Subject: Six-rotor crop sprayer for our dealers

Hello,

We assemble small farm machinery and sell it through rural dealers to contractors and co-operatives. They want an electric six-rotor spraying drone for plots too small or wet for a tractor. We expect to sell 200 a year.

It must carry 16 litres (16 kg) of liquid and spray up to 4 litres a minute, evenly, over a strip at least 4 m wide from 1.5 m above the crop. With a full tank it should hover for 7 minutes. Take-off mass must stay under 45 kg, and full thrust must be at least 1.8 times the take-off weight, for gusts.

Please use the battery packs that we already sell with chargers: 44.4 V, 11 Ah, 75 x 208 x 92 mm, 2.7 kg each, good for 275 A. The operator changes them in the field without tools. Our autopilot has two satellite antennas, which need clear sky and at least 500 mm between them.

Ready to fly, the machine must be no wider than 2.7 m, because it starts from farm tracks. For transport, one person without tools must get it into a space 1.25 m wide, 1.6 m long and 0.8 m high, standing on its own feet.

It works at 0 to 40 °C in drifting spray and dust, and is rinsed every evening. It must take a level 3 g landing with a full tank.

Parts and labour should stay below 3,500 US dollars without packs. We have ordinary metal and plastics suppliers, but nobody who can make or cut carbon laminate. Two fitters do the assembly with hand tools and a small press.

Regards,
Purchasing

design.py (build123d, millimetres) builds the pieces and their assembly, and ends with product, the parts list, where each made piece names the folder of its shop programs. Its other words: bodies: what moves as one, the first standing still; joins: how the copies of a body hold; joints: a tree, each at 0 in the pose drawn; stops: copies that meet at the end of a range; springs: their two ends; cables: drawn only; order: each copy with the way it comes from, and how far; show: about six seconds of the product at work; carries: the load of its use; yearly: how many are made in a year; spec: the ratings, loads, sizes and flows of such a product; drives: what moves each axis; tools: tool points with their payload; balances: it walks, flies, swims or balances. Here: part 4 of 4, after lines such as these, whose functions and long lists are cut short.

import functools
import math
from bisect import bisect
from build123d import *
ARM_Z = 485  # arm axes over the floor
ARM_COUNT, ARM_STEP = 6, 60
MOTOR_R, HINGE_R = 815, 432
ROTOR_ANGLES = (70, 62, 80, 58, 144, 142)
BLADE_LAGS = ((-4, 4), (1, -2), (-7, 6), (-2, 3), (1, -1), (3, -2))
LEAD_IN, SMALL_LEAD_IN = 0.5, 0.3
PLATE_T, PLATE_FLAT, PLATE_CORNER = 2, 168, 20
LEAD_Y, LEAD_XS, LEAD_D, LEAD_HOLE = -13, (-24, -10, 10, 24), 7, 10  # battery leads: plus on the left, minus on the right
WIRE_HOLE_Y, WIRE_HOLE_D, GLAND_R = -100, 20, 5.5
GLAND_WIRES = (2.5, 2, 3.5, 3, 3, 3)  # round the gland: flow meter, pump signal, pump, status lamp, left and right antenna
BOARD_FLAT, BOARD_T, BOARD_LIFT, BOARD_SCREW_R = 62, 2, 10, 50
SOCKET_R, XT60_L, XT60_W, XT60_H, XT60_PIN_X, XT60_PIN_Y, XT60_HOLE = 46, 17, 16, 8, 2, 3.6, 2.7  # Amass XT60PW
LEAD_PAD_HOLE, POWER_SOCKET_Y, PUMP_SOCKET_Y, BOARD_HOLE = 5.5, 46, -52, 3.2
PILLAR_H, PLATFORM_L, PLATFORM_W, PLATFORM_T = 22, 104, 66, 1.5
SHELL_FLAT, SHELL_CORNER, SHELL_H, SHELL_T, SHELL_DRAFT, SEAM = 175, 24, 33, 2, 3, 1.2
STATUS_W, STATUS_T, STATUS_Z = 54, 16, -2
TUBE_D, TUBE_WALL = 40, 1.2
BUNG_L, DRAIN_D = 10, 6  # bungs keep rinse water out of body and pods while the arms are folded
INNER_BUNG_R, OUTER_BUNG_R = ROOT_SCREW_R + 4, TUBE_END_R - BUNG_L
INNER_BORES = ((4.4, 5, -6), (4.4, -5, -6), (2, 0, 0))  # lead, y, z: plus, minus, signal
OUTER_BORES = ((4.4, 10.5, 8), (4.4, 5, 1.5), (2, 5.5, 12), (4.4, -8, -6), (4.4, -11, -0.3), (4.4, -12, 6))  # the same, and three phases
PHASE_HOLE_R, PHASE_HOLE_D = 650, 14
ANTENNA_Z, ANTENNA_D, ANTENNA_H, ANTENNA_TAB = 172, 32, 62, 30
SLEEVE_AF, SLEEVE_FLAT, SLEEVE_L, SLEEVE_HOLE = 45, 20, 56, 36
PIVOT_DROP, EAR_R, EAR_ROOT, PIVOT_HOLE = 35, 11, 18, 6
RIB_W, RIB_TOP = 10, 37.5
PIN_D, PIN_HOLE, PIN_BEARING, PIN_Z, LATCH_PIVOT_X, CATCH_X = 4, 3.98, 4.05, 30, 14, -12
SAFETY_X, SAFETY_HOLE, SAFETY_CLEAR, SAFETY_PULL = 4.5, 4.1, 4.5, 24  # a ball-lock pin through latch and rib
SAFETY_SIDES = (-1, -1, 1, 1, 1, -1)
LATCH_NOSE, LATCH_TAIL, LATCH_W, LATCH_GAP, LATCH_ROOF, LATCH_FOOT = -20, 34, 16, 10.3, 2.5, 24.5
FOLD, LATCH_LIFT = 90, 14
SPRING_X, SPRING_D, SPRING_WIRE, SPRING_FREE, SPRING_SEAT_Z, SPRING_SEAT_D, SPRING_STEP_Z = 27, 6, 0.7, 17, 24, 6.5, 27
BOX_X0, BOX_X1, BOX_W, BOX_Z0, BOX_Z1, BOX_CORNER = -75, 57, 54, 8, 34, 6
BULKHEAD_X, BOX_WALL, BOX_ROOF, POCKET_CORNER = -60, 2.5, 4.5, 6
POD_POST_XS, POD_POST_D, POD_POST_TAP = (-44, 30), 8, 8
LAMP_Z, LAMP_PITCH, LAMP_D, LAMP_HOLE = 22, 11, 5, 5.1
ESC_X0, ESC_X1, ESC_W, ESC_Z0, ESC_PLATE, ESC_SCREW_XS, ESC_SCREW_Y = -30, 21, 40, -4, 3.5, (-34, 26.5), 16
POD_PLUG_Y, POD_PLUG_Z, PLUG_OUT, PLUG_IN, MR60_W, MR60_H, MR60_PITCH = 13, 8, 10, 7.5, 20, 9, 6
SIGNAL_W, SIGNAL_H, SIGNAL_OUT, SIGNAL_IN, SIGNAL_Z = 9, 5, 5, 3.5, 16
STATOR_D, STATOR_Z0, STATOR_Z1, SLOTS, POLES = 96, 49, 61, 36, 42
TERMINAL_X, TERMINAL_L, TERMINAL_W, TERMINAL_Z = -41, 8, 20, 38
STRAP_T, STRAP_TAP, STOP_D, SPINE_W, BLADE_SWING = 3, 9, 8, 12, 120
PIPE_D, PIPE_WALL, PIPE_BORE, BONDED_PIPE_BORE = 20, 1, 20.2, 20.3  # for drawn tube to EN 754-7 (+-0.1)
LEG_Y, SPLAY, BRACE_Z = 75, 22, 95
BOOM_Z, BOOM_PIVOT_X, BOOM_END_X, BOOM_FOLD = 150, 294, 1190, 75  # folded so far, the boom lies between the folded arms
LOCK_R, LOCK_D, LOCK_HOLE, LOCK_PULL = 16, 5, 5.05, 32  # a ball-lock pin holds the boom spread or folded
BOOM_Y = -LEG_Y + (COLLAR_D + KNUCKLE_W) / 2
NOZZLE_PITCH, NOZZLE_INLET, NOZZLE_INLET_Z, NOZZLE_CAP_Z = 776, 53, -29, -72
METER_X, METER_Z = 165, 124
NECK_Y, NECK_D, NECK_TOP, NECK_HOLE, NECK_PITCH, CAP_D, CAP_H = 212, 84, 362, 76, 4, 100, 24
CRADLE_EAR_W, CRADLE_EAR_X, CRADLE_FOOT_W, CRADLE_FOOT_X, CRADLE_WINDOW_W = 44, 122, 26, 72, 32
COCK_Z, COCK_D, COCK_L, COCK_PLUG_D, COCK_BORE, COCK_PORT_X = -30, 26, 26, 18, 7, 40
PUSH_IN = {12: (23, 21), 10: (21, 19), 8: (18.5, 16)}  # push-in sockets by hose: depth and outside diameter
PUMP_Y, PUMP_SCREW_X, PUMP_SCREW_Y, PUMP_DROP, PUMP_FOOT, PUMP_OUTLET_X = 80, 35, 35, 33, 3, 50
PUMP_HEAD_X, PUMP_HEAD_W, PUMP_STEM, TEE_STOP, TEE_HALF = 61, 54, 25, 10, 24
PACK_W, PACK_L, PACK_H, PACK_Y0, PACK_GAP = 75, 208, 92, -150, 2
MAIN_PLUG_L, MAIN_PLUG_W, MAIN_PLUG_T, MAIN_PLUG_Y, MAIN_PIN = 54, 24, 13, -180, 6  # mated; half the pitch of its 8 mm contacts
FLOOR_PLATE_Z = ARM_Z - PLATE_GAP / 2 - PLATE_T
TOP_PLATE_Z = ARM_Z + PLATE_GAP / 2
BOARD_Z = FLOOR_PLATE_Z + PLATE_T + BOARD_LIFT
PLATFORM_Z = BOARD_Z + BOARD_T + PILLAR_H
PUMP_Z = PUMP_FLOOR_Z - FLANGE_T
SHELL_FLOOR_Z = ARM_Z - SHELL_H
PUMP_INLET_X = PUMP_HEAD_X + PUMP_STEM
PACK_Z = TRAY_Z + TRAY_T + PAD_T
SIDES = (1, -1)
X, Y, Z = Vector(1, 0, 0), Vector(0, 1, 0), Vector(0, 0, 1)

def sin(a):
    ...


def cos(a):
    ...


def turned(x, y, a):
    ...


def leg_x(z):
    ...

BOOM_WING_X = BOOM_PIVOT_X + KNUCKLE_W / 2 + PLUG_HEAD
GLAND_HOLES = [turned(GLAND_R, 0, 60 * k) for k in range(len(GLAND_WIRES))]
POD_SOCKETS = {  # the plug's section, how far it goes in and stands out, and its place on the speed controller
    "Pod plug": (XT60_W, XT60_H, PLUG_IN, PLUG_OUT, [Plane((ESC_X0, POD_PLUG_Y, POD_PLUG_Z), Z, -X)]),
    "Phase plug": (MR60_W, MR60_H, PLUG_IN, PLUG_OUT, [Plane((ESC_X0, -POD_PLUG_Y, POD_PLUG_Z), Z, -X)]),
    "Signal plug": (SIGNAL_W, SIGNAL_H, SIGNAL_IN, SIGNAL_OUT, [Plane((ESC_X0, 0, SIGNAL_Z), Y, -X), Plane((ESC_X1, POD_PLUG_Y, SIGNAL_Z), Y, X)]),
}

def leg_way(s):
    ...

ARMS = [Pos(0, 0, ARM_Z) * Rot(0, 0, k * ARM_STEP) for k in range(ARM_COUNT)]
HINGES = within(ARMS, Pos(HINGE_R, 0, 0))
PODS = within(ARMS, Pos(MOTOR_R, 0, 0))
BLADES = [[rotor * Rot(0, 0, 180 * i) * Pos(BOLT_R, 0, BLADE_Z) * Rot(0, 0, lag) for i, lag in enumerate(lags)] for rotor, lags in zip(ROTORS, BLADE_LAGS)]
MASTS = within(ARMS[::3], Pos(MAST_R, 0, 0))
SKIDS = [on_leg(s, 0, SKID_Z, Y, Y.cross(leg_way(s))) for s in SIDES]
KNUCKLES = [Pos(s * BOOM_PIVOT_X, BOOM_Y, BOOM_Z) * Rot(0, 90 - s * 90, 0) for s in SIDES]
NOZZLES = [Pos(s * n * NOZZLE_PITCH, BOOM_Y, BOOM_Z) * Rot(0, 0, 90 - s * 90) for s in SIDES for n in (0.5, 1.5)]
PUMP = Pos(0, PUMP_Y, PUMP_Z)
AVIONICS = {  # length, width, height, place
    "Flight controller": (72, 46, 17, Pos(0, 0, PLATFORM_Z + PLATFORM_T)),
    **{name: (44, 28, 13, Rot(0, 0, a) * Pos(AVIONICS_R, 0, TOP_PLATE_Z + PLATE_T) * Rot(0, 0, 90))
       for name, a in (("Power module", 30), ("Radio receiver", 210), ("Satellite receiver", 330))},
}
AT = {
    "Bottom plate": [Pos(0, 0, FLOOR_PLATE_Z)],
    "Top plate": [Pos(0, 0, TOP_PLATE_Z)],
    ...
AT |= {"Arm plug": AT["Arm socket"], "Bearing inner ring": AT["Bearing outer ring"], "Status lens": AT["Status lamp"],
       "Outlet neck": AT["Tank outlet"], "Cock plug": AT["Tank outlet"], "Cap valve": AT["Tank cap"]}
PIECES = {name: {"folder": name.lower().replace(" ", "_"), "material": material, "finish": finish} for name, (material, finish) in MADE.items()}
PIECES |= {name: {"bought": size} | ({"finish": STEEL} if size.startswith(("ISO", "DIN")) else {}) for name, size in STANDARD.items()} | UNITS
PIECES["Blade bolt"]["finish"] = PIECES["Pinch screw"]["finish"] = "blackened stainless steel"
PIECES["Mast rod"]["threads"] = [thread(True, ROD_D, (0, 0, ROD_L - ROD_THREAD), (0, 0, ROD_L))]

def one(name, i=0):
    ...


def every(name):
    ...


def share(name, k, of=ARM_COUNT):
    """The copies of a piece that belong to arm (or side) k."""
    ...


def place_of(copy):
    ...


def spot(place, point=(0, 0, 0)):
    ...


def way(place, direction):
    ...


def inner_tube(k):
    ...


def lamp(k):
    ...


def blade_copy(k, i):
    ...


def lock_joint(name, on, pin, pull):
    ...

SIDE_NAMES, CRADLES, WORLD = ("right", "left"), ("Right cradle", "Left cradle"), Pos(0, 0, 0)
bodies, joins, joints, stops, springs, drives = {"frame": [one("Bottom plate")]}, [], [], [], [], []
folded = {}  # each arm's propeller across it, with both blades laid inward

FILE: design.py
for k in range(ARM_COUNT):
    arm, latch, safety, rotor = (f"{name} {k + 1}" for name in ("arm", "latch", "safety pin", "rotor"))
    fork, tongue, hub = one("Hinge fork", k), one("Hinge tongue", k), one("Propeller hub", k)
    bodies[arm] = [one(n, k) for n in ("Hinge tongue", "Outer tube", "Outer bung", "Phase grommet", "Latch spring", "Motor mount", "Speed controller", "Pod plug", "Phase plug", "Pod cover", "Motor base", "Stator")]
    bodies[arm] += [lamp(k), share("Pinch screw", k)[1], share("Hinge liner", k)[1], *share("Hinge rivet", k)[2:]]
    bodies[arm] += [c for n in ("Friction washer", "Mount rivet", "Controller screw", "Signal plug", "Cover screw", "Motor screw", "Bearing outer ring") for c in share(n, k)]
    bodies[safety] = [one("Safety pin", k)]
    bodies[latch] = [one(n, k) for n in ("Latch", "Latch pin", "Catch pin")]
    bodies[rotor] = [c for n in ("Motor bell", "Magnet ring", "Motor shaft", "Shim", "Shaft clip", "Bearing inner ring", "Propeller hub", "Hub screw", "Blade washer",
                                 "Blade spacer", "Blade spring", "Blade shim", "Hub strap", "Strap screw", "Blade bolt") for c in share(n, k)]
    joins += [[c, inner_tube(k), "clamp"] for c in share("Root clamp", k)] + [[fork, inner_tube(k), "clamp"], [tongue, one("Outer tube", k), "clamp"]]
    joins += [[c, tube, "stake"] for c, tube in zip(share("Hinge rivet", k) + share("Mount rivet", k), [inner_tube(k)] * 2 + [one("Outer tube", k)] * 4)]  # upset by their mandrels
    joins += [[one(n, k), one("Latch", k), "press"] for n in ("Latch pin", "Catch pin")]  # the holes are also staked over the pins' chamfers
    joins += [[one("Motor mount", k), one("Outer tube", k), "glue"], [lamp(k), one("Motor mount", k), "glue"], [one("Stator", k), one("Motor base", k), "glue"],
              [one("Magnet ring", k), one("Motor bell", k), "glue"], [one("Motor shaft", k), one("Motor bell", k), "press"],
              [one("Arm socket", k), one("Distribution board"), "solder"]]
    joins += [[one("Arm plug", k), one("Arm socket", k), "press"]]  # plugged in, held by its sprung contacts
    joins += [[one("Inner bung", k), inner_tube(k), "press"], [one("Outer bung", k), one("Outer tube", k), "press"]]
    joins += [[c, one("Speed controller", k), "press"] for n in POD_SOCKETS for c in share(n, k)]  # likewise
    joins += [[c, tongue, "glue"] for c in share("Friction washer", k)] + [[one("Seam seal", k), one("Lower shell"), "glue"]]
    joins += [[c, one("Motor base", k), "press"] for c in share("Bearing outer ring", k)]  # with retaining compound
    turn = (k * ARM_STEP + 90 - ROTOR_ANGLES[k] + 180) % 360 - 180
    folded[k] = {rotor: turn, f"blade {k + 1}a": 90 - BLADE_LAGS[k][0], f"blade {k + 1}b": -90 - BLADE_LAGS[k][1]}
    boom = SIDE_NAMES[ARM_STEP < k * ARM_STEP < 300] + " boom"
    first = {safety: SAFETY_PULL, latch: LATCH_LIFT, **folded[k]} | ({f"{boom} pin": LOCK_PULL, boom: BOOM_FOLD} if k < 4 else {})  # a side arm's pod would meet the spread boom
    joints += [
        {"name": f"fold {k + 1}", "type": "hinge", "on": "frame", "moves": arm, "at": spot(HINGES[k], (0, 0, -PIVOT_DROP)), "axis": way(HINGES[k], Y), "range": [0, FOLD],
         "after": first, "holds_by": [one("Catch pin", k), fork]},
        {"name": latch, "type": "hinge", "on": arm, "moves": latch, "at": spot(HINGES[k], (LATCH_PIVOT_X, 0, PIN_Z)), "axis": way(HINGES[k], Y), "range": [0, LATCH_LIFT],
         "after": {safety: SAFETY_PULL}},
        lock_joint(safety, latch, one("Safety pin", k), SAFETY_PULL),
        {"name": rotor, "type": "hinge", "on": arm, "moves": rotor, "at": spot(PODS[k], Z * STATOR_Z0), "axis": [0, 0, 1]},
    ]
    stops += [{"joint": f"fold {k + 1}", "at": a, "between": [tongue, fork]} for a in (0, FOLD)]
    stops += [{"joint": latch, "at": 0, "between": [one("Catch pin", k), fork]}, {"joint": latch, "at": LATCH_LIFT, "between": [one("Latch", k), tongue]},
              {"joint": safety, "at": 0, "between": [one("Safety pin", k), one("Latch", k)]}]
    springs += [{"copy": one("Latch spring", k), "from": [arm, spot(HINGES[k], (SPRING_X, 0, SPRING_SEAT_Z))], "to": [latch, spot(HINGES[k], (SPRING_X, 0, RIB_TOP))]}]
    drives += [{"joint": rotor, "by": [one("Stator", k), one("Magnet ring", k)], "rated": 2.5, "peak": 5, "speed": 4300 * 6}]
    for i, lag in enumerate(BLADE_LAGS[k]):
        name, ends = f"blade {k + 1}{'ab'[i]}", [-BLADE_SWING - lag, BLADE_SWING - lag]
        bodies[name] = [blade_copy(k, i), share("Blade bush", k)[i]]
        joins += [[*bodies[name], "glue"]]
        joints += [{"name": name, "type": "hinge", "on": rotor, "moves": name, "at": spot(BLADES[k][i]), "axis": [0, 0, 1], "range": ends,
                    "holds_by": [share("Blade washer", k)[2 + i], blade_copy(k, i)]}]  # pressed by the wave spring
        stops += [{"joint": name, "at": a, "between": [blade_copy(k, i), hub]} for a in ends]
for i, s in enumerate(SIDES):
    name, plug, knuckle, wing = f"{SIDE_NAMES[i]} boom", one("Boom plug", i), one("Boom knuckle", i), one("Boom wing", i)
    bodies[name] = [plug, wing, one("Tube plug", 4 + i), one("Port plug", i), *share("Nozzle body", i, 2), *share("Nozzle cap", i, 2)]
    bodies[f"{name} pin"] = [one("Boom pin", i)]
    joints += [{"name": name, "type": "hinge", "on": "frame", "moves": name, "at": spot(KNUCKLES[i]), "axis": [0, 0, s], "range": [0, BOOM_FOLD],
                "after": {f"{name} pin": LOCK_PULL}, "holds_by": [one("Boom pin", i), knuckle]},
               lock_joint(f"{name} pin", name, one("Boom pin", i), LOCK_PULL)]
    stops += [{"joint": f"{name} pin", "at": 0, "between": [one("Boom pin", i), plug]}]
    stops += [{"joint": name, "at": a, "between": [plug, knuckle]} for a in (0, BOOM_FOLD)]
    joins += [[plug, wing, "glue"], [knuckle, one("Boom middle"), "glue"], [one("Tube plug", 4 + i), wing, "press"], [one("Leg collar", i), one("Rear leg", i), "clamp"]]
    joins += [[one("Port plug", i), one("Nozzle body", 2 * i + 1), "press"]]  # held by the push-in fitting's collet
    joins += [[one("Mast rod", i), one("Mast foot", i), "glue"]] + [[c, one("Mast tube", i), "stake"] for c in share("Mast rivet", i, 2)]
    joins += [[c, wing, "clamp"] for c in share("Nozzle body", i, 2)] + [[c, one("Skid", i), "press"] for c in share("Skid sleeve", i, 2) + every("Tube plug")[2 * i:2 * i + 2]]
bodies |= {"pump rotor": [one("Pump rotor")], "cap": [one("Tank cap"), one("Cap valve")], "cock": [one("Cock plug")]}
joints += [
    {"name": "pump", "type": "hinge", "on": "frame", "moves": "pump rotor", "at": spot(PUMP, (-30, 0, -PUMP_DROP)), "axis": [1, 0, 0]},
    {"name": "cap", "type": "screw", "on": "frame", "moves": "cap", "at": [0, NECK_Y, NECK_TOP], "axis": [0, 0, 1], "pitch": NECK_PITCH, "range": [0, 1800], "comes_out": True},
    {"name": "cock", "type": "hinge", "on": "frame", "moves": "cock", "at": spot(AT["Cock plug"][0], Z * COCK_Z), "axis": way(AT["Cock plug"][0], Y),
     "holds_by": [one("Cock plug"), one("Tank outlet")]},  # 0 sprays, 90 shuts, -90 drains
]
drives += [{"joint": "pump", "by": [one("Pump"), one("Pump rotor")], "rated": 0.15, "peak": 0.4, "speed": 3000 * 6}]
joins += [[c, one("Bottom plate"), "press"] for c in every("Board standoff")] + [[c, one("Top plate"), "press"] for c in every("Clinch nut")]
joins += [[c, one(CRADLES[i]), "press"] for i in range(2) for n in ("Hanger nut", "Tray nut") for c in share(n, i, 2)]
joins += [[one("Floor gasket"), one("Bottom plate"), "glue"], [one("Wire gland"), one("Lower shell"), "press"]]
joins += [[c, one("Tank"), "weld"] for n in ("Hanger insert", "Tank insert", "Breather", "Filler neck", "Outlet neck") for c in every(n)]  # spin-welded
joins += [[one(n), one("Controller platform" if n == "Flight controller" else "Top plate"), "glue"] for n in AVIONICS]  # double-sided foam pads
joins += [[one("Status lamp"), one("Canopy"), "glue"]]  # double-sided tape
joins += [[one("Flow meter"), one("Brace"), "clamp"]]
joins += [[one(n), one("Pump"), "press"] for n in ("Hose coupling", "Hose tee")]  # push-in collets with O-rings on the pump's stems
joins += [[c, one("Battery tray"), "glue"] for c in every("Battery pad") + every("Battery buffer")]
joins += [[one("Battery strap", i), c, "tie"] for i in range(2) for c in (one("Battery", i), one("Battery tray"))]

# Rails and leads
#   44.4 V, 126 A in hover with a full tank and 350 A at full thrust: two protected packs (275 A each) in parallel, each by two 10 mm2 silicone leads
#     and a 180 A anti-spark plug (175 A at full thrust) straight to the planes of the coated distribution board. No fuse is common to the rotors.
#     Pulling both plugs cuts all drives; there is no stop button, and the radio disarms the motors.
#   Each rotor, 21 A in hover and 58 A peak: its own 70 A fuse and XT60 socket on the board, two 12 AWG leads through the arm to an XT60 plug on its
#     80 A speed controller, three 12 AWG phase leads from an MR60 plug to the stator. A signal lead brings the flight controller's pulses. No brake and no encoder.
#   Pump, 1.5 A: fused XT30 socket on the board, to the driver in the pump; its speed comes by a signal lead.
#   5 V, 3 A: from the power module, on the other fused XT30 socket, to the flight controller, which feeds the radio receiver,
#     satellite receiver, status lamp and flow meter through their leads. Each speed controller feeds its pod's lamp.
#     The compasses are in the antennas, 170 from the nearest power leads; each one's cores run with its coax to the satellite receiver.
RED, BLACK_LEAD, WHITE, HOSE, WAVE = "red rubber", "black rubber", "white rubber", "clear", 11
SLEEVE_RS = (HINGE_R - 55, HINGE_R + 55)  # a braided sleeve bundles each arm's leads through its hinge, and is stiff enough to push their slack back


def lead(d, finish, *runs):
    """runs: (body, frame, [(point, direction), ...]), one after the other."""
    return {"d": d, "finish": finish, "through": [[body, spot(frame, p), way(frame, Vector(v).normalized())] for body, frame, points in runs for p, v in points]}


def fixed(d, finish, *points):
    return lead(d, finish, ("frame", WORLD, points))


def through_bung(x, bore):
    """The straight way of a lead through its bore."""
    return [((face, *bore[1:]), X) for face in (x, x + BUNG_L)]


def through_arm(k, wire, finish, start, y, z, end):
    """From the body to a plug on the speed controller, through bore number wire of both bungs; the waves in both tubes are the slack for the fold, which takes 55.
    In the sleeve, y and z off its axis."""
    inner, outer = ([((x, 2.6 * y, wave * (-1) ** n), X) for n, x in enumerate(xs)] for xs, wave in ((range(130, 331, 40), -WAVE), (range(540, 701, 40), WAVE)))
    sleeve = [((x, y, z), X) for x in SLEEVE_RS]
    return lead(INNER_BORES[wire][0], finish, ("frame", ARMS[k], [*start, *through_bung(INNER_BUNG_R, INNER_BORES[wire]), *inner, sleeve[0]]),
                (f"arm {k + 1}", ARMS[k], [sleeve[1], *outer, *through_bung(OUTER_BUNG_R, OUTER_BORES[wire]), (Vector(end) + X * MOTOR_R, X)]))


cables = []
controller_l, controller_w, *_ = AVIONICS["Flight controller"]
PORT_Z = PLATFORM_Z + PLATFORM_T + 7
for k in range(ARM_COUNT):
    arm, plug_z = f"arm {k + 1}", BOARD_Z + BOARD_T + XT60_H / 2 - ARM_Z
    back = ESC_X0 - PLUG_OUT
    for s, finish in zip(SIDES, (RED, BLACK_LEAD)):
        cables += [through_arm(k, SIDES.index(s), finish, [((SOCKET_R + XT60_L + 10, s * XT60_PIN_Y, plug_z), X)], s * 2.3, -0.8,
                               (back, POD_PLUG_Y, POD_PLUG_Z + s * XT60_PIN_Y))]
    edge = controller_w / 2 / sin(ARM_STEP) if k % 3 else controller_l / 2
    cables += [through_arm(k, 2, WHITE, [((edge, 0, PORT_Z - ARM_Z), X)], 0, 2.4, (BULKHEAD_X + 4, 7.5, SIGNAL_Z - 2))]
    cables[-1]["through"] += lead(2, WHITE, (arm, PODS[k], [((POD_POST_XS[0], 6.5, SIGNAL_Z), X), ((ESC_X0 - SIGNAL_OUT, 3, SIGNAL_Z), X)]))["through"]
    cables += [lead(11, "black fabric", ("frame", ARMS[k], [(X * SLEEVE_RS[0], X)]), (arm, ARMS[k], [(X * SLEEVE_RS[1], X)]))]
    for n in (-1, 0, 1):
        rise, z, (dx, dy) = TUBE_D / 2, POD_PLUG_Z + n * MR60_PITCH, turned(2.7, 0, 120 * n)
        cables += [lead(4.4, BLACK_LEAD, (arm, ARMS[k], [
            ((MOTOR_R + back, -POD_PLUG_Y, z), -X), *[(p, -X) for p, _ in through_bung(OUTER_BUNG_R, OUTER_BORES[4 + n])[::-1]], ((PHASE_HOLE_R + 20 + dx, dy, dx), -X), ((PHASE_HOLE_R + dx, dy, rise), Z),
            ((PHASE_HOLE_R + 26, n * 6, 45 + 2 * n), X), ((MOTOR_R + BOX_X0, n * 6, TERMINAL_Z + 1), X), ((MOTOR_R + TERMINAL_X - TERMINAL_L / 2, n * 6, TERMINAL_Z), X)]))]
    cables += [lead(2, BLACK_LEAD, (arm, PODS[k], [((ESC_X1 + SIGNAL_OUT, POD_PLUG_Y, SIGNAL_Z), X), ((BOX_X1 - BOX_WALL - 4, LAMP_PITCH, LAMP_Z), X)]))]
    s, hug = SAFETY_SIDES[k], TUBE_D / 2 + 1  # the safety pin's lanyard, tied round the outer tube
    knot = [((SLEEVE_L + 4 + 0.5 * n, s * hug * cos(90 * n), -hug * sin(90 * n)), (0, -s * sin(90 * n), -cos(90 * n))) for n in range(5)]
    cables += [lead(1.5, WHITE, (f"safety pin {k + 1}", HINGES[k], [((SAFETY_X - 4.5, s * (LATCH_W / 2 + 4), PIN_Z), (-1, s, -0.5))]),
                    (arm, HINGES[k], [((10, s * 27, 14), (1, 0, -0.3)), ((SLEEVE_L - 6, s * 26, 9), (1, 0, -0.2)), *knot]))]
for s, name, pin_place in zip(SIDES, SIDE_NAMES, AT["Boom pin"]):  # and each boom pin's, round its wing
    knot = [((s * (BOOM_WING_X + 6 + 0.5 * n), BOOM_Y - 11 * cos(90 * n), BOOM_Z - 11 * sin(90 * n)), (0, sin(90 * n), -cos(90 * n))) for n in range(5)]
    cables += [lead(1.5, BLACK_LEAD, (f"{name} boom pin", pin_place, [((s * 7, 0, 14), s * X)]), (f"{name} boom", pin_place, [((s * 26, -4, 12), (s, 0, -1))]), (f"{name} boom", WORLD, knot))]

UNDER_Z = 439  # the way between batteries and lower shell
left, right = AT["Battery plug"]


def pin(plug, side, end):
    return spot(plug, (side * MAIN_PIN, 0, end * (MAIN_PLUG_L / 2 - 2))), way(plug, Z * end)


def to_board(x):
    return [((x, LEAD_Y - 22, UNDER_Z), Y), ((x, LEAD_Y, FLOOR_PLATE_Z), Z), ((x, LEAD_Y, BOARD_Z), Z)]


low, right_x, high = PACK_Z + 16, right.position.X, UNDER_Z + 4
cables += [
    fixed(LEAD_D, RED, pin(left, -1, -1), ((-42, MAIN_PLUG_Y + 1, low - 4), -X), ((-66, PACK_Y0, low + 4), Y)),
    fixed(LEAD_D, BLACK_LEAD, pin(left, 1, -1), ((-32, MAIN_PLUG_Y + 4, low - 14), -X), ((-56, PACK_Y0, low - 2), Y)),
    *[fixed(LEAD_D, finish, pin(right, s, -1), ((right_x + s * MAIN_PIN, MAIN_PLUG_Y + 12, low - 12), Y), ((right_x + s * MAIN_PIN, PACK_Y0, low - 1), Y))
      for s, finish in ((-1, RED), (1, BLACK_LEAD))],
    *[fixed(LEAD_D, finish, pin(left, s, 1), ((29 + 4.5 * s, MAIN_PLUG_Y + 2, 413 - 1.5 * s), Z), ((16 + 5 * s, MAIN_PLUG_Y + 32, high), (-0.3, 1, 0)), *to_board(x))
      for s, finish, x in zip((-1, 1), (RED, BLACK_LEAD), LEAD_XS[::2])],
    *[fixed(LEAD_D, finish, pin(right, s, 1), ((right_x + s * MAIN_PIN, MAIN_PLUG_Y + 30, high), Y), ((46 + s * MAIN_PIN, -112, UNDER_Z - 1), (-0.5, 1, 0)), *to_board(x))
      for s, finish, x in zip((-1, 1), (RED, BLACK_LEAD), LEAD_XS[1::2])],
    *[fixed(4.5, RED, *[(spot(plug, -X * d), way(plug, -X)) for d in (0, 6)], ((x, PACK_Y0, z), Y))
      for plug, x, z in zip(AT["Balance plug"], (-9, 55), (408, 369))],
]

DECK_Z = TOP_PLATE_Z + PLATE_T + 6
power, radio, satellite = (AVIONICS[n][3] for n in ("Power module", "Radio receiver", "Satellite receiver"))


def port(box, x, inward=True):
    """A socket in the side of a box on the top plate that faces the centre."""
    return spot(box, (x, 14, 6)), way(box, -Y if inward else Y)


def gland(n, up):
    """The way of wire n through the gland in the lower shell and the grommet over it."""
    x, y = GLAND_HOLES[n]
    return [((x, WIRE_HOLE_Y + y, z), Z * up) for z in (SHELL_FLOOR_Z - 1.5, FLOOR_PLATE_Z + 4)[::up]]


def down_the_leg(n, y):
    """Out through the gland, clear over the cradle's ear and the tank's tower, and down beside the right leg."""
    return [*gland(n, -1), ((GLAND_HOLES[n][0] + 12, y, UNDER_Z + 2), X), ((60, y, UNDER_Z + 8), X), ((CRADLE_EAR_X, y, UNDER_Z + 3), X),
            ((leg_x(400) - 8, y, 400), -leg_way(1)), ((leg_x(270) - 6, y, 270), -leg_way(1))]


pump_z = PUMP_Z - PUMP_DROP
cables += [
    fixed(3.5, RED, ((0, POWER_SOCKET_Y, BOARD_Z + BOARD_T), Z), ((8, 50, PLATFORM_Z), (0.5, 0.2, 1)), ((36, 48, DECK_Z), X), port(power, 12)),
    fixed(3, BLACK_LEAD, port(power, -8, False), ((controller_l / 2, 12, PORT_Z + 4), -X)),
    fixed(2.5, BLACK_LEAD, port(radio, -10, False), ((-controller_l / 2, -12, PORT_Z + 4), X)),
    fixed(2.5, BLACK_LEAD, port(satellite, 10, False), ((controller_l / 2, -12, PORT_Z + 4), -X)),
    fixed(3.5, BLACK_LEAD, ((0, PUMP_SOCKET_Y, BOARD_Z + BOARD_T), Z), ((-2, -74, ARM_Z + 7), -Y), *down_the_leg(2, -95), ((190, -30, 200), (-0.3, 1, -0.5)), ((110, 30, pump_z + 20), (-1, 0.3, 0)),
          ((30, PUMP_Y - 27, pump_z + 18), (-0.3, 1, 0))),
    fixed(2, BLACK_LEAD, ((-4, -controller_w / 2, PORT_Z), -Y), ((-3, -80, ARM_Z + 12), (0, -1, -1)), *down_the_leg(1, -99), ((186, -28, 204), (-0.3, 1, -0.5)),
          ((110, 26, pump_z + 24), (-1, 0.3, 0)), ((24, PUMP_Y - 27, pump_z + 18), (-0.3, 1, 0))),
    fixed(2.5, BLACK_LEAD, ((4, -controller_w / 2, PORT_Z), -Y), ((-4, -82, ARM_Z + 8), (0, -1, -1)), *down_the_leg(0, -102), ((228, -88, 160), -Z), ((205, -80, 137), -X),
          ((METER_X + 16, -LEG_Y - 5, METER_Z + 13), -X)),
    fixed(3, BLACK_LEAD, ((STATUS_W / 2, -SHELL_FLAT - 8, ARM_Z + 2), X), ((66, -186, 464), (0.8, 0, -0.6)), ((76, -165, UNDER_Z + 9), Y), ((34, -128, UNDER_Z + 10), -X),
          ((-5.5, WIRE_HOLE_Y - 11, UNDER_Z + 1), Y), *gland(3, 1), ((6, -80, ARM_Z + 15), (0, 1, 0.4)), ((12, -controller_w / 2, PORT_Z), Y)),
]
SAGS = (  # the antennas' leads hang free
    [((296, 15, 545), (-0.3, 0.15, -1)), ((253, 28, 457), (-0.6, 0.15, -1)), ((200, 15, 405), (-0.8, -0.6, 0)), ((140, -30, 436), (-1, -0.4, 0.3)), ((70, -70, 447), (-1, -0.7, 0))],
    [((-337, -20, 546), (-0.1, -0.15, -1)), ((-330, -32, 462), (0.2, -0.2, -1)), ((-265, -75, 382), (1, -0.6, -0.1)), ((-150, -101, 436), (1, 0, 0.3)), ((-90, -100, 444), X)],
)
for s, mast, sag, n in zip(SIDES, MASTS, SAGS, (5, 4)):
    x, y = GLAND_HOLES[n]
    under = [((x + s * 12, WIRE_HOLE_Y + y, UNDER_Z), -s * X), *gland(n, 1), ((x, WIRE_HOLE_Y + y, DECK_Z - 4), Z)]
    cables += [fixed(GLAND_WIRES[n], BLACK_LEAD, (spot(mast, (-10, 0, ANTENNA_Z - 6)), -Z), *sag, *under, ((14 + s * 3, -82, DECK_Z + 12), (0.6, 1, 0)),
                     ((42, -42 + s * 4, DECK_Z + 3), X), port(satellite, s * 5 - 4))]
for aerial, x in zip(AT["Aerial"], (2, 12)):
    between = [(spot(aerial, (-8, 0, 0)), way(aerial, -X)), (spot(aerial, (-70, math.copysign(12, aerial.position.X), 12)), way(aerial, -X))]
    across = [((0, -66, PLATFORM_Z + 6), -X)] if aerial.position.X > 0 else []
    cables += [fixed(1.5, BLACK_LEAD, *between, *across, (spot(radio, (x, 27, -6)), Z), port(radio, x))]

TIE_X, HOSE_Z = 160, BOOM_Z - PIPE_D / 2 - 4.2
for s in SIDES:  # cable ties that hold the hoses under the boom
    loop = [(0, BOOM_Z + 11.2), (11.2, BOOM_Z), (0, HOSE_Z - 5), (-11.2, BOOM_Z), (0, BOOM_Z + 11.2)]
    cables += [fixed(1.5, BLACK_LEAD, *[((s * TIE_X + n * 0.2, BOOM_Y + y, z), Y.rotate(Axis.X, -90 * n)) for n, (y, z) in enumerate(loop)])]

# Liquid: strainer, cock, flow meter, pump, tee, and along each half of the boom
outlet, hose_tee = AT["Tank outlet"][0], AT["Hose tee"][0]
cables += [
    fixed(12, HOSE, (spot(outlet, (COCK_PORT_X, 0, COCK_Z)), X), ((METER_X - 24, -LEG_Y, METER_Z), X)),
    fixed(12, HOSE, ((METER_X + 24, -LEG_Y, METER_Z), X), ((METER_X + 70, -28, METER_Z - 2), Y), ((190, 55, 145), (-1, 0.8, 0.3)), ((PUMP_INLET_X + PUSH_IN[12][0] + 2, PUMP_Y, pump_z), -X)),
]
for i, s in enumerate(SIDES):
    wing, inlet = f"{SIDE_NAMES[i]} boom", (-NOZZLE_INLET, 0, NOZZLE_INLET_Z)
    cables += [lead(8, HOSE, ("frame", WORLD, [(spot(hose_tee, (s * TEE_HALF, 0, 0)), s * X), ((s * 112, -14, 148), (0.6 * s, -1, -0.7)), ((s * TIE_X, BOOM_Y, HOSE_Z), s * X), ((s * 218, BOOM_Y, HOSE_Z - 2.5), s * X),
                                                ((s * (BOOM_PIVOT_X - 10), BOOM_Y, BOOM_Z + NOZZLE_INLET_Z), s * X)]),
                    (wing, NOZZLES[2 * i], [(inlet, X)])),
               lead(8, HOSE, (wing, NOZZLES[2 * i], [((NOZZLE_INLET, 0, NOZZLE_INLET_Z), X)]), (wing, NOZZLES[2 * i + 1], [(inlet, X)]))]


# ---- Order of assembly
def put(*names, by=Z, travel=60, frame=None):
    """One step; by is the way that the copies come from, in the first one's own frame unless another is given."""
    return [{"put": list(names), "from": way(frame or place_of(names[0]), by), "travel": travel}]


def each(names, by=Z, travel=60):
    """As few steps as the copies' directions allow."""
    ways = {}
    for name in names:
        ways.setdefault(tuple(way(place_of(name), by)), []).append(name)
    return [{"put": group, "from": list(direction), "travel": travel} for direction, group in ways.items()]


def group(name, first, steps, frame, by, travel):
    return [{"group": name, "steps": [{"put": first}, *steps]}, *put("@" + name, by=by, travel=travel, frame=frame)]


def motor_steps(k):
    """Both bearings are pressed into the tower by their outer rings. The bell's shaft slides through them by hand, and is held down on its wave shim while the clip goes on."""
    (low, high), (low_in, high_in) = share("Bearing outer ring", k), share("Bearing inner ring", k)
    bell = put(one("Magnet ring", k), by=-Z) + put(one("Motor shaft", k))
    return (put(high, high_in) + put(low, low_in, by=-Z) + put(one("Stator", k)) + put(one("Shim", k))
            + group(f"bell {k + 1}", [one("Motor bell", k)], bell, WORLD, Z, 60) + put(one("Shaft clip", k), by=-X))


def pod_steps(k):
    """The bare mount is bonded and riveted first; the leads are drawn in after that, bare ends first through both bungs, and plugged in before the cover goes on."""
    plugs = [step for n, row in POD_SOCKETS.items() for step in each(share(n, k), travel=row[2] + LEAD_IN)]
    return (put(one("Motor mount", k), by=X, travel=100) + each(share("Mount rivet", k))
            + [{"put": [lamp(k)], "path": [way(PODS[k], -X * 6), way(PODS[k], -Z * 60)]}]
            + group(f"motor {k + 1}", [one("Motor base", k)], motor_steps(k), WORLD, Z, 30) + each(share("Motor screw", k))
            + put(one("Speed controller", k), by=-Z) + each(share("Controller screw", k)) + plugs + put(one("Pod cover", k), by=-Z) + each(share("Cover screw", k)))


def arm_steps(k):
    mast = [] if k % 3 else put(one("Mast foot", k // 3)) + each(share("Mast rivet", k // 3, 2))
    return (group(f"tongue {k + 1}", [one("Hinge tongue", k)], each(share("Friction washer", k)), HINGES[k], X, 60)
            + put(one("Pivot spring", k)) + put(one("Pivot bolt", k)) + put(one("Pivot washer", k)) + put(one("Pivot nut", k)) + put(one("Latch spring", k))
            + group(f"lever {k + 1}", [one("Latch", k)], put(one("Catch pin", k)), WORLD, Z, 30) + put(one("Latch pin", k)) + put(one("Safety pin", k))
            + each(share("Hinge liner", k)) + put(inner_tube(k), by=-X) + put(one("Outer tube", k), by=X) + each(share("Pinch screw", k)) + each(share("Hinge rivet", k))
            + mast + put(one("Arm grommet", k), by=-Z, travel=100) + put(one("Phase grommet", k))
            + put(one("Inner bung", k), by=-X) + put(one("Outer bung", k), by=X) + pod_steps(k))


def bolted(*numbers):
    return each([one("Gear bolt", n) for n in numbers]) + each([one("Gear nut", n) for n in numbers], travel=15)


def skid_steps(i):
    steps = put(one("Skid tee", 2 * i), by=X, travel=240) + put(one("Skid tee", 2 * i + 1), by=-X, travel=240) + bolted(4 * i, 4 * i + 2)
    return steps + each(share("Skid sleeve", i, 2), X, 190) + each(every("Tube plug")[2 * i:2 * i + 2])


def wing_steps(i):
    inner, outer = 2 * i, 2 * i + 1
    return (put(one("Boom plug", i), by=-X) + put(one("Nozzle body", inner), one("Nozzle cap", inner), by=X, travel=850)
            + put(one("Nozzle body", outer), one("Nozzle cap", outer), by=X) + put(one("Tube plug", 4 + i), one("Port plug", i)))


tank_steps = (each(every("Hanger insert"), travel=20) + each(every("Tank insert") + every("Breather") + every("Filler neck")) + put(one("Outlet neck"), by=-Z)
              + put(one("Tank outlet"), one("Cock plug"), by=-Z) + put(one("Pump"), one("Pump rotor"), by=-Z) + each(every("Pump screw"))
              + put(one("Hose tee"), by=-Y, travel=PUMP_STEM) + put(one("Hose coupling")))
for i, s in enumerate(SIDES):
    tank_steps += group(CRADLES[i].lower(), [one(CRADLES[i])], each(share("Hanger nut", i, 2) + share("Tray nut", i, 2), travel=10), WORLD, -s * X, 40)
    tank_steps += each(share("Cradle screw", i, 2), travel=20)
tank_steps += group("tray", [one("Battery tray")], each(every("Battery pad"), travel=20) + each(every("Battery buffer"), -Y), WORLD, Z, 120)
tank_steps += each(every("Pack guide"), travel=20) + each(every("Tray screw"), travel=25) + put(one("Tank cap"), one("Cap valve"))
shell_steps = (each(every("Wire gland") + every("Leg grommet") + every("Hanger grommet") + every("Seam seal"))
               + each(every("Aerial"), X) + each(every("Aerial nut"), travel=8))
deck_steps = each(every("Clinch nut")) + each(every("Leg post"), -Z) + each(every("Leg post screw")) + put(one("Wire grommet", 1))
boom_steps = each(every("Boom knuckle"), X) + put(*every("Leg collar"), by=-Y, frame=WORLD) + each(every("Collar screw"))
order = [{"put": [one("Bottom plate")]}] + put(*every("Lead grommet"), one("Wire grommet")) + each(every("Board standoff"), -Z) + each(every("Floor gasket"), -Z)
order += each(every("Shell post") + every("Root clamp")) + each(every("Post screw")[4:] + every("Clamp foot screw"))
order += group("board", [one("Distribution board")], each(every("Arm socket")), WORLD, Z, 60) + each(every("Pillar"))
order += group("deck", [one("Top plate")], deck_steps, WORLD, Z, 60) + each(every("Post screw")[:4])
for k in range(ARM_COUNT):  # each arm slides into its two rings, which carry it at once
    order += group(f"arm {k + 1}", [one("Hinge fork", k)], arm_steps(k), ARMS[k], X, 100) + put(one("Root screw", k)) + each(share("Clamp bolt", k))
order += [{"put": [c], "path": [way(arm, move) for move in (X * 8, Z * 10, -X * 10, Z * 60)]} for c, arm in zip(every("Arm plug"), ARMS)]  # through the top plate's opening
order += group("belly", [one("Lower shell")], shell_steps, WORLD, -Z, 200) + each(every("Shell screw")[4:])
order += each(every("Leg socket"), -Z) + each(every("Socket screw"), travel=70) + each(every("Tank hanger"), -Z)
order += group("tank", [one("Tank")], tank_steps, WORLD, -Z, 150) + each(every("Tank screw"), travel=120)
order += each(every("Front leg") + [one("Rear leg")], -X) + group("boom", [one("Boom middle")], boom_steps, AT["Rear leg"][0], -X, 170)
order += put(one("Brace tee"), by=-X, travel=110) + group("brace", [one("Brace")], put(one("Flow meter"), by=X, travel=130), WORLD, -X, 60)
order += put(one("Brace tee", 1), by=X, frame=Rot(0, 0, 180))
order += put(one("Rear leg", 1), by=-X, travel=450) + bolted(*range(8, 16))
for i in range(2):
    order += group(f"{SIDE_NAMES[i]} skid", [one("Skid", i)], skid_steps(i), SKIDS[i], -Y, 60) + bolted(4 * i + 1, 4 * i + 3)
    order += group(f"{SIDE_NAMES[i]} wing", [one("Boom wing", i)], wing_steps(i), KNUCKLES[i], X, 60)
order += each(every("Boom bolt") + every("Boom pin"), travel=40) + each(every("Boom wave washer"), travel=14) + each(every("Boom nut"), travel=14)
order += put(one("Controller platform")) + each(every("Platform screw")) + each([one(n) for n in AVIONICS])
for i, name in enumerate(SIDE_NAMES):  # the antenna is tightened on the rod's tip, with thread lock; then the rod is bonded in, with the compass in line with the arm
    order += group(f"{name} mast", [one("Mast rod", i)], put(one("Antenna", i)), WORLD, Z, 60)
order += put(one("Canopy"), travel=220) + each(every("Shell screw")[:4]) + put(one("Status lamp"), one("Status lens"))
washers = every("Blade washer")
order += each(every("Propeller hub")) + each(every("Hub screw") + every("Blade spacer")) + each(washers[0::4] + washers[1::4])
for k in range(ARM_COUNT):
    for i in range(2):
        order += group(f"blade {k + 1}{'ab'[i]}", [blade_copy(k, i)], put(share("Blade bush", k)[i]), WORLD, Z, 60)
order += each(washers[2::4] + washers[3::4]) + each(every("Blade shim")) + each(every("Blade spring"))
order += each(every("Hub strap")) + each(every("Strap screw") + every("Blade bolt"))
PACK_TILT = 2.7  # a pack goes in nose down, over the lip
order += [{"put": [c], "turn": {"at": [0, PACK_Y0 + PACK_L, PACK_Z], "axis": [-1, 0, 0], "angle": PACK_TILT}, "from": way(Rot(-PACK_TILT, 0, 0), -Y), "travel": 260} for c in every("Battery")]
order += [{"put": [c], "in_place": "tied"} for c in every("Battery strap")] + each(every("Balance plug"), -Y) + each(every("Battery plug"), -Y)

spread = {name: 0 for k in folded for name in folded[k] if name.startswith("blade")}
pins = {f"safety pin {k + 1}": SAFETY_PULL for k in folded} | {f"{side} boom pin": LOCK_PULL for side in SIDE_NAMES}
show = [
    {"move": pins, "seconds": 0.3},
    {"move": {name: value for k in folded for name, value in folded[k].items()} | {f"latch {k + 1}": LATCH_LIFT for k in folded} | {f"{side} boom": BOOM_FOLD for side in SIDE_NAMES}, "seconds": 1},
    {"move": {f"fold {k + 1}": FOLD for k in folded}, "seconds": 1},
    {"move": {f"fold {k + 1}": 0 for k in folded}, "seconds": 1},
    {"move": spread | {f"latch {k + 1}": 0 for k in folded} | {f"{side} boom": 0 for side in SIDE_NAMES}, "seconds": 1},
    {"move": dict.fromkeys(pins, 0), "seconds": 0.3},
    {"move": {f"rotor {k + 1}": 1440 if k % 2 else -1440 for k in folded} | {"pump": 1440}, "seconds": 3, "steady": True},
]

product = {
    "name": "Six-rotor crop sprayer, 16 litres",
    "yearly": 200,
    "pieces": PIECES,
    "bodies": bodies,
    "joins": joins,
    "joints": joints,
    "stops": stops,
    "springs": springs,
    "drives": drives,
    "tools": [{"on": one("Tank"), "at": [0, 0, 270], "payload_kg": 16}],
    "balances": True,
    "carries": [{"on": [one("Tank")], "newtons": 160}],
    "cables": cables,
    "order": order,
    "show": show,
    "spec": {
        "grams": 20800,
        "volts": 44.4,
        "loads": [{"on": one("Motor mount"), "newtons": 140, "way": [0, 0, 1], "at": spot(PODS[0], Z * BOX_Z1)},  # a rotor's full thrust
                  {"on": one("Tank"), "newtons": 540, "way": [0, 0, -1]}],  # a full tank in a 3 g landing
        "flows": [{"of": "water", "bar": 0.05, "in": spot(outlet, Z * 13), "out": spot(outlet, (COCK_PORT_X - 4, 0, COCK_Z)), "bore": 6, "open": {"cock": 0}, "shut": {"cock": 90}},
                  *[{"of": "water", "bar": 3, "in": spot(outlet, Z * 13), "out": spot(nozzle, Z * (NOZZLE_CAP_Z - 24)), "bore": 1.2} for nozzle in NOZZLES[1::2]]],
    },
}
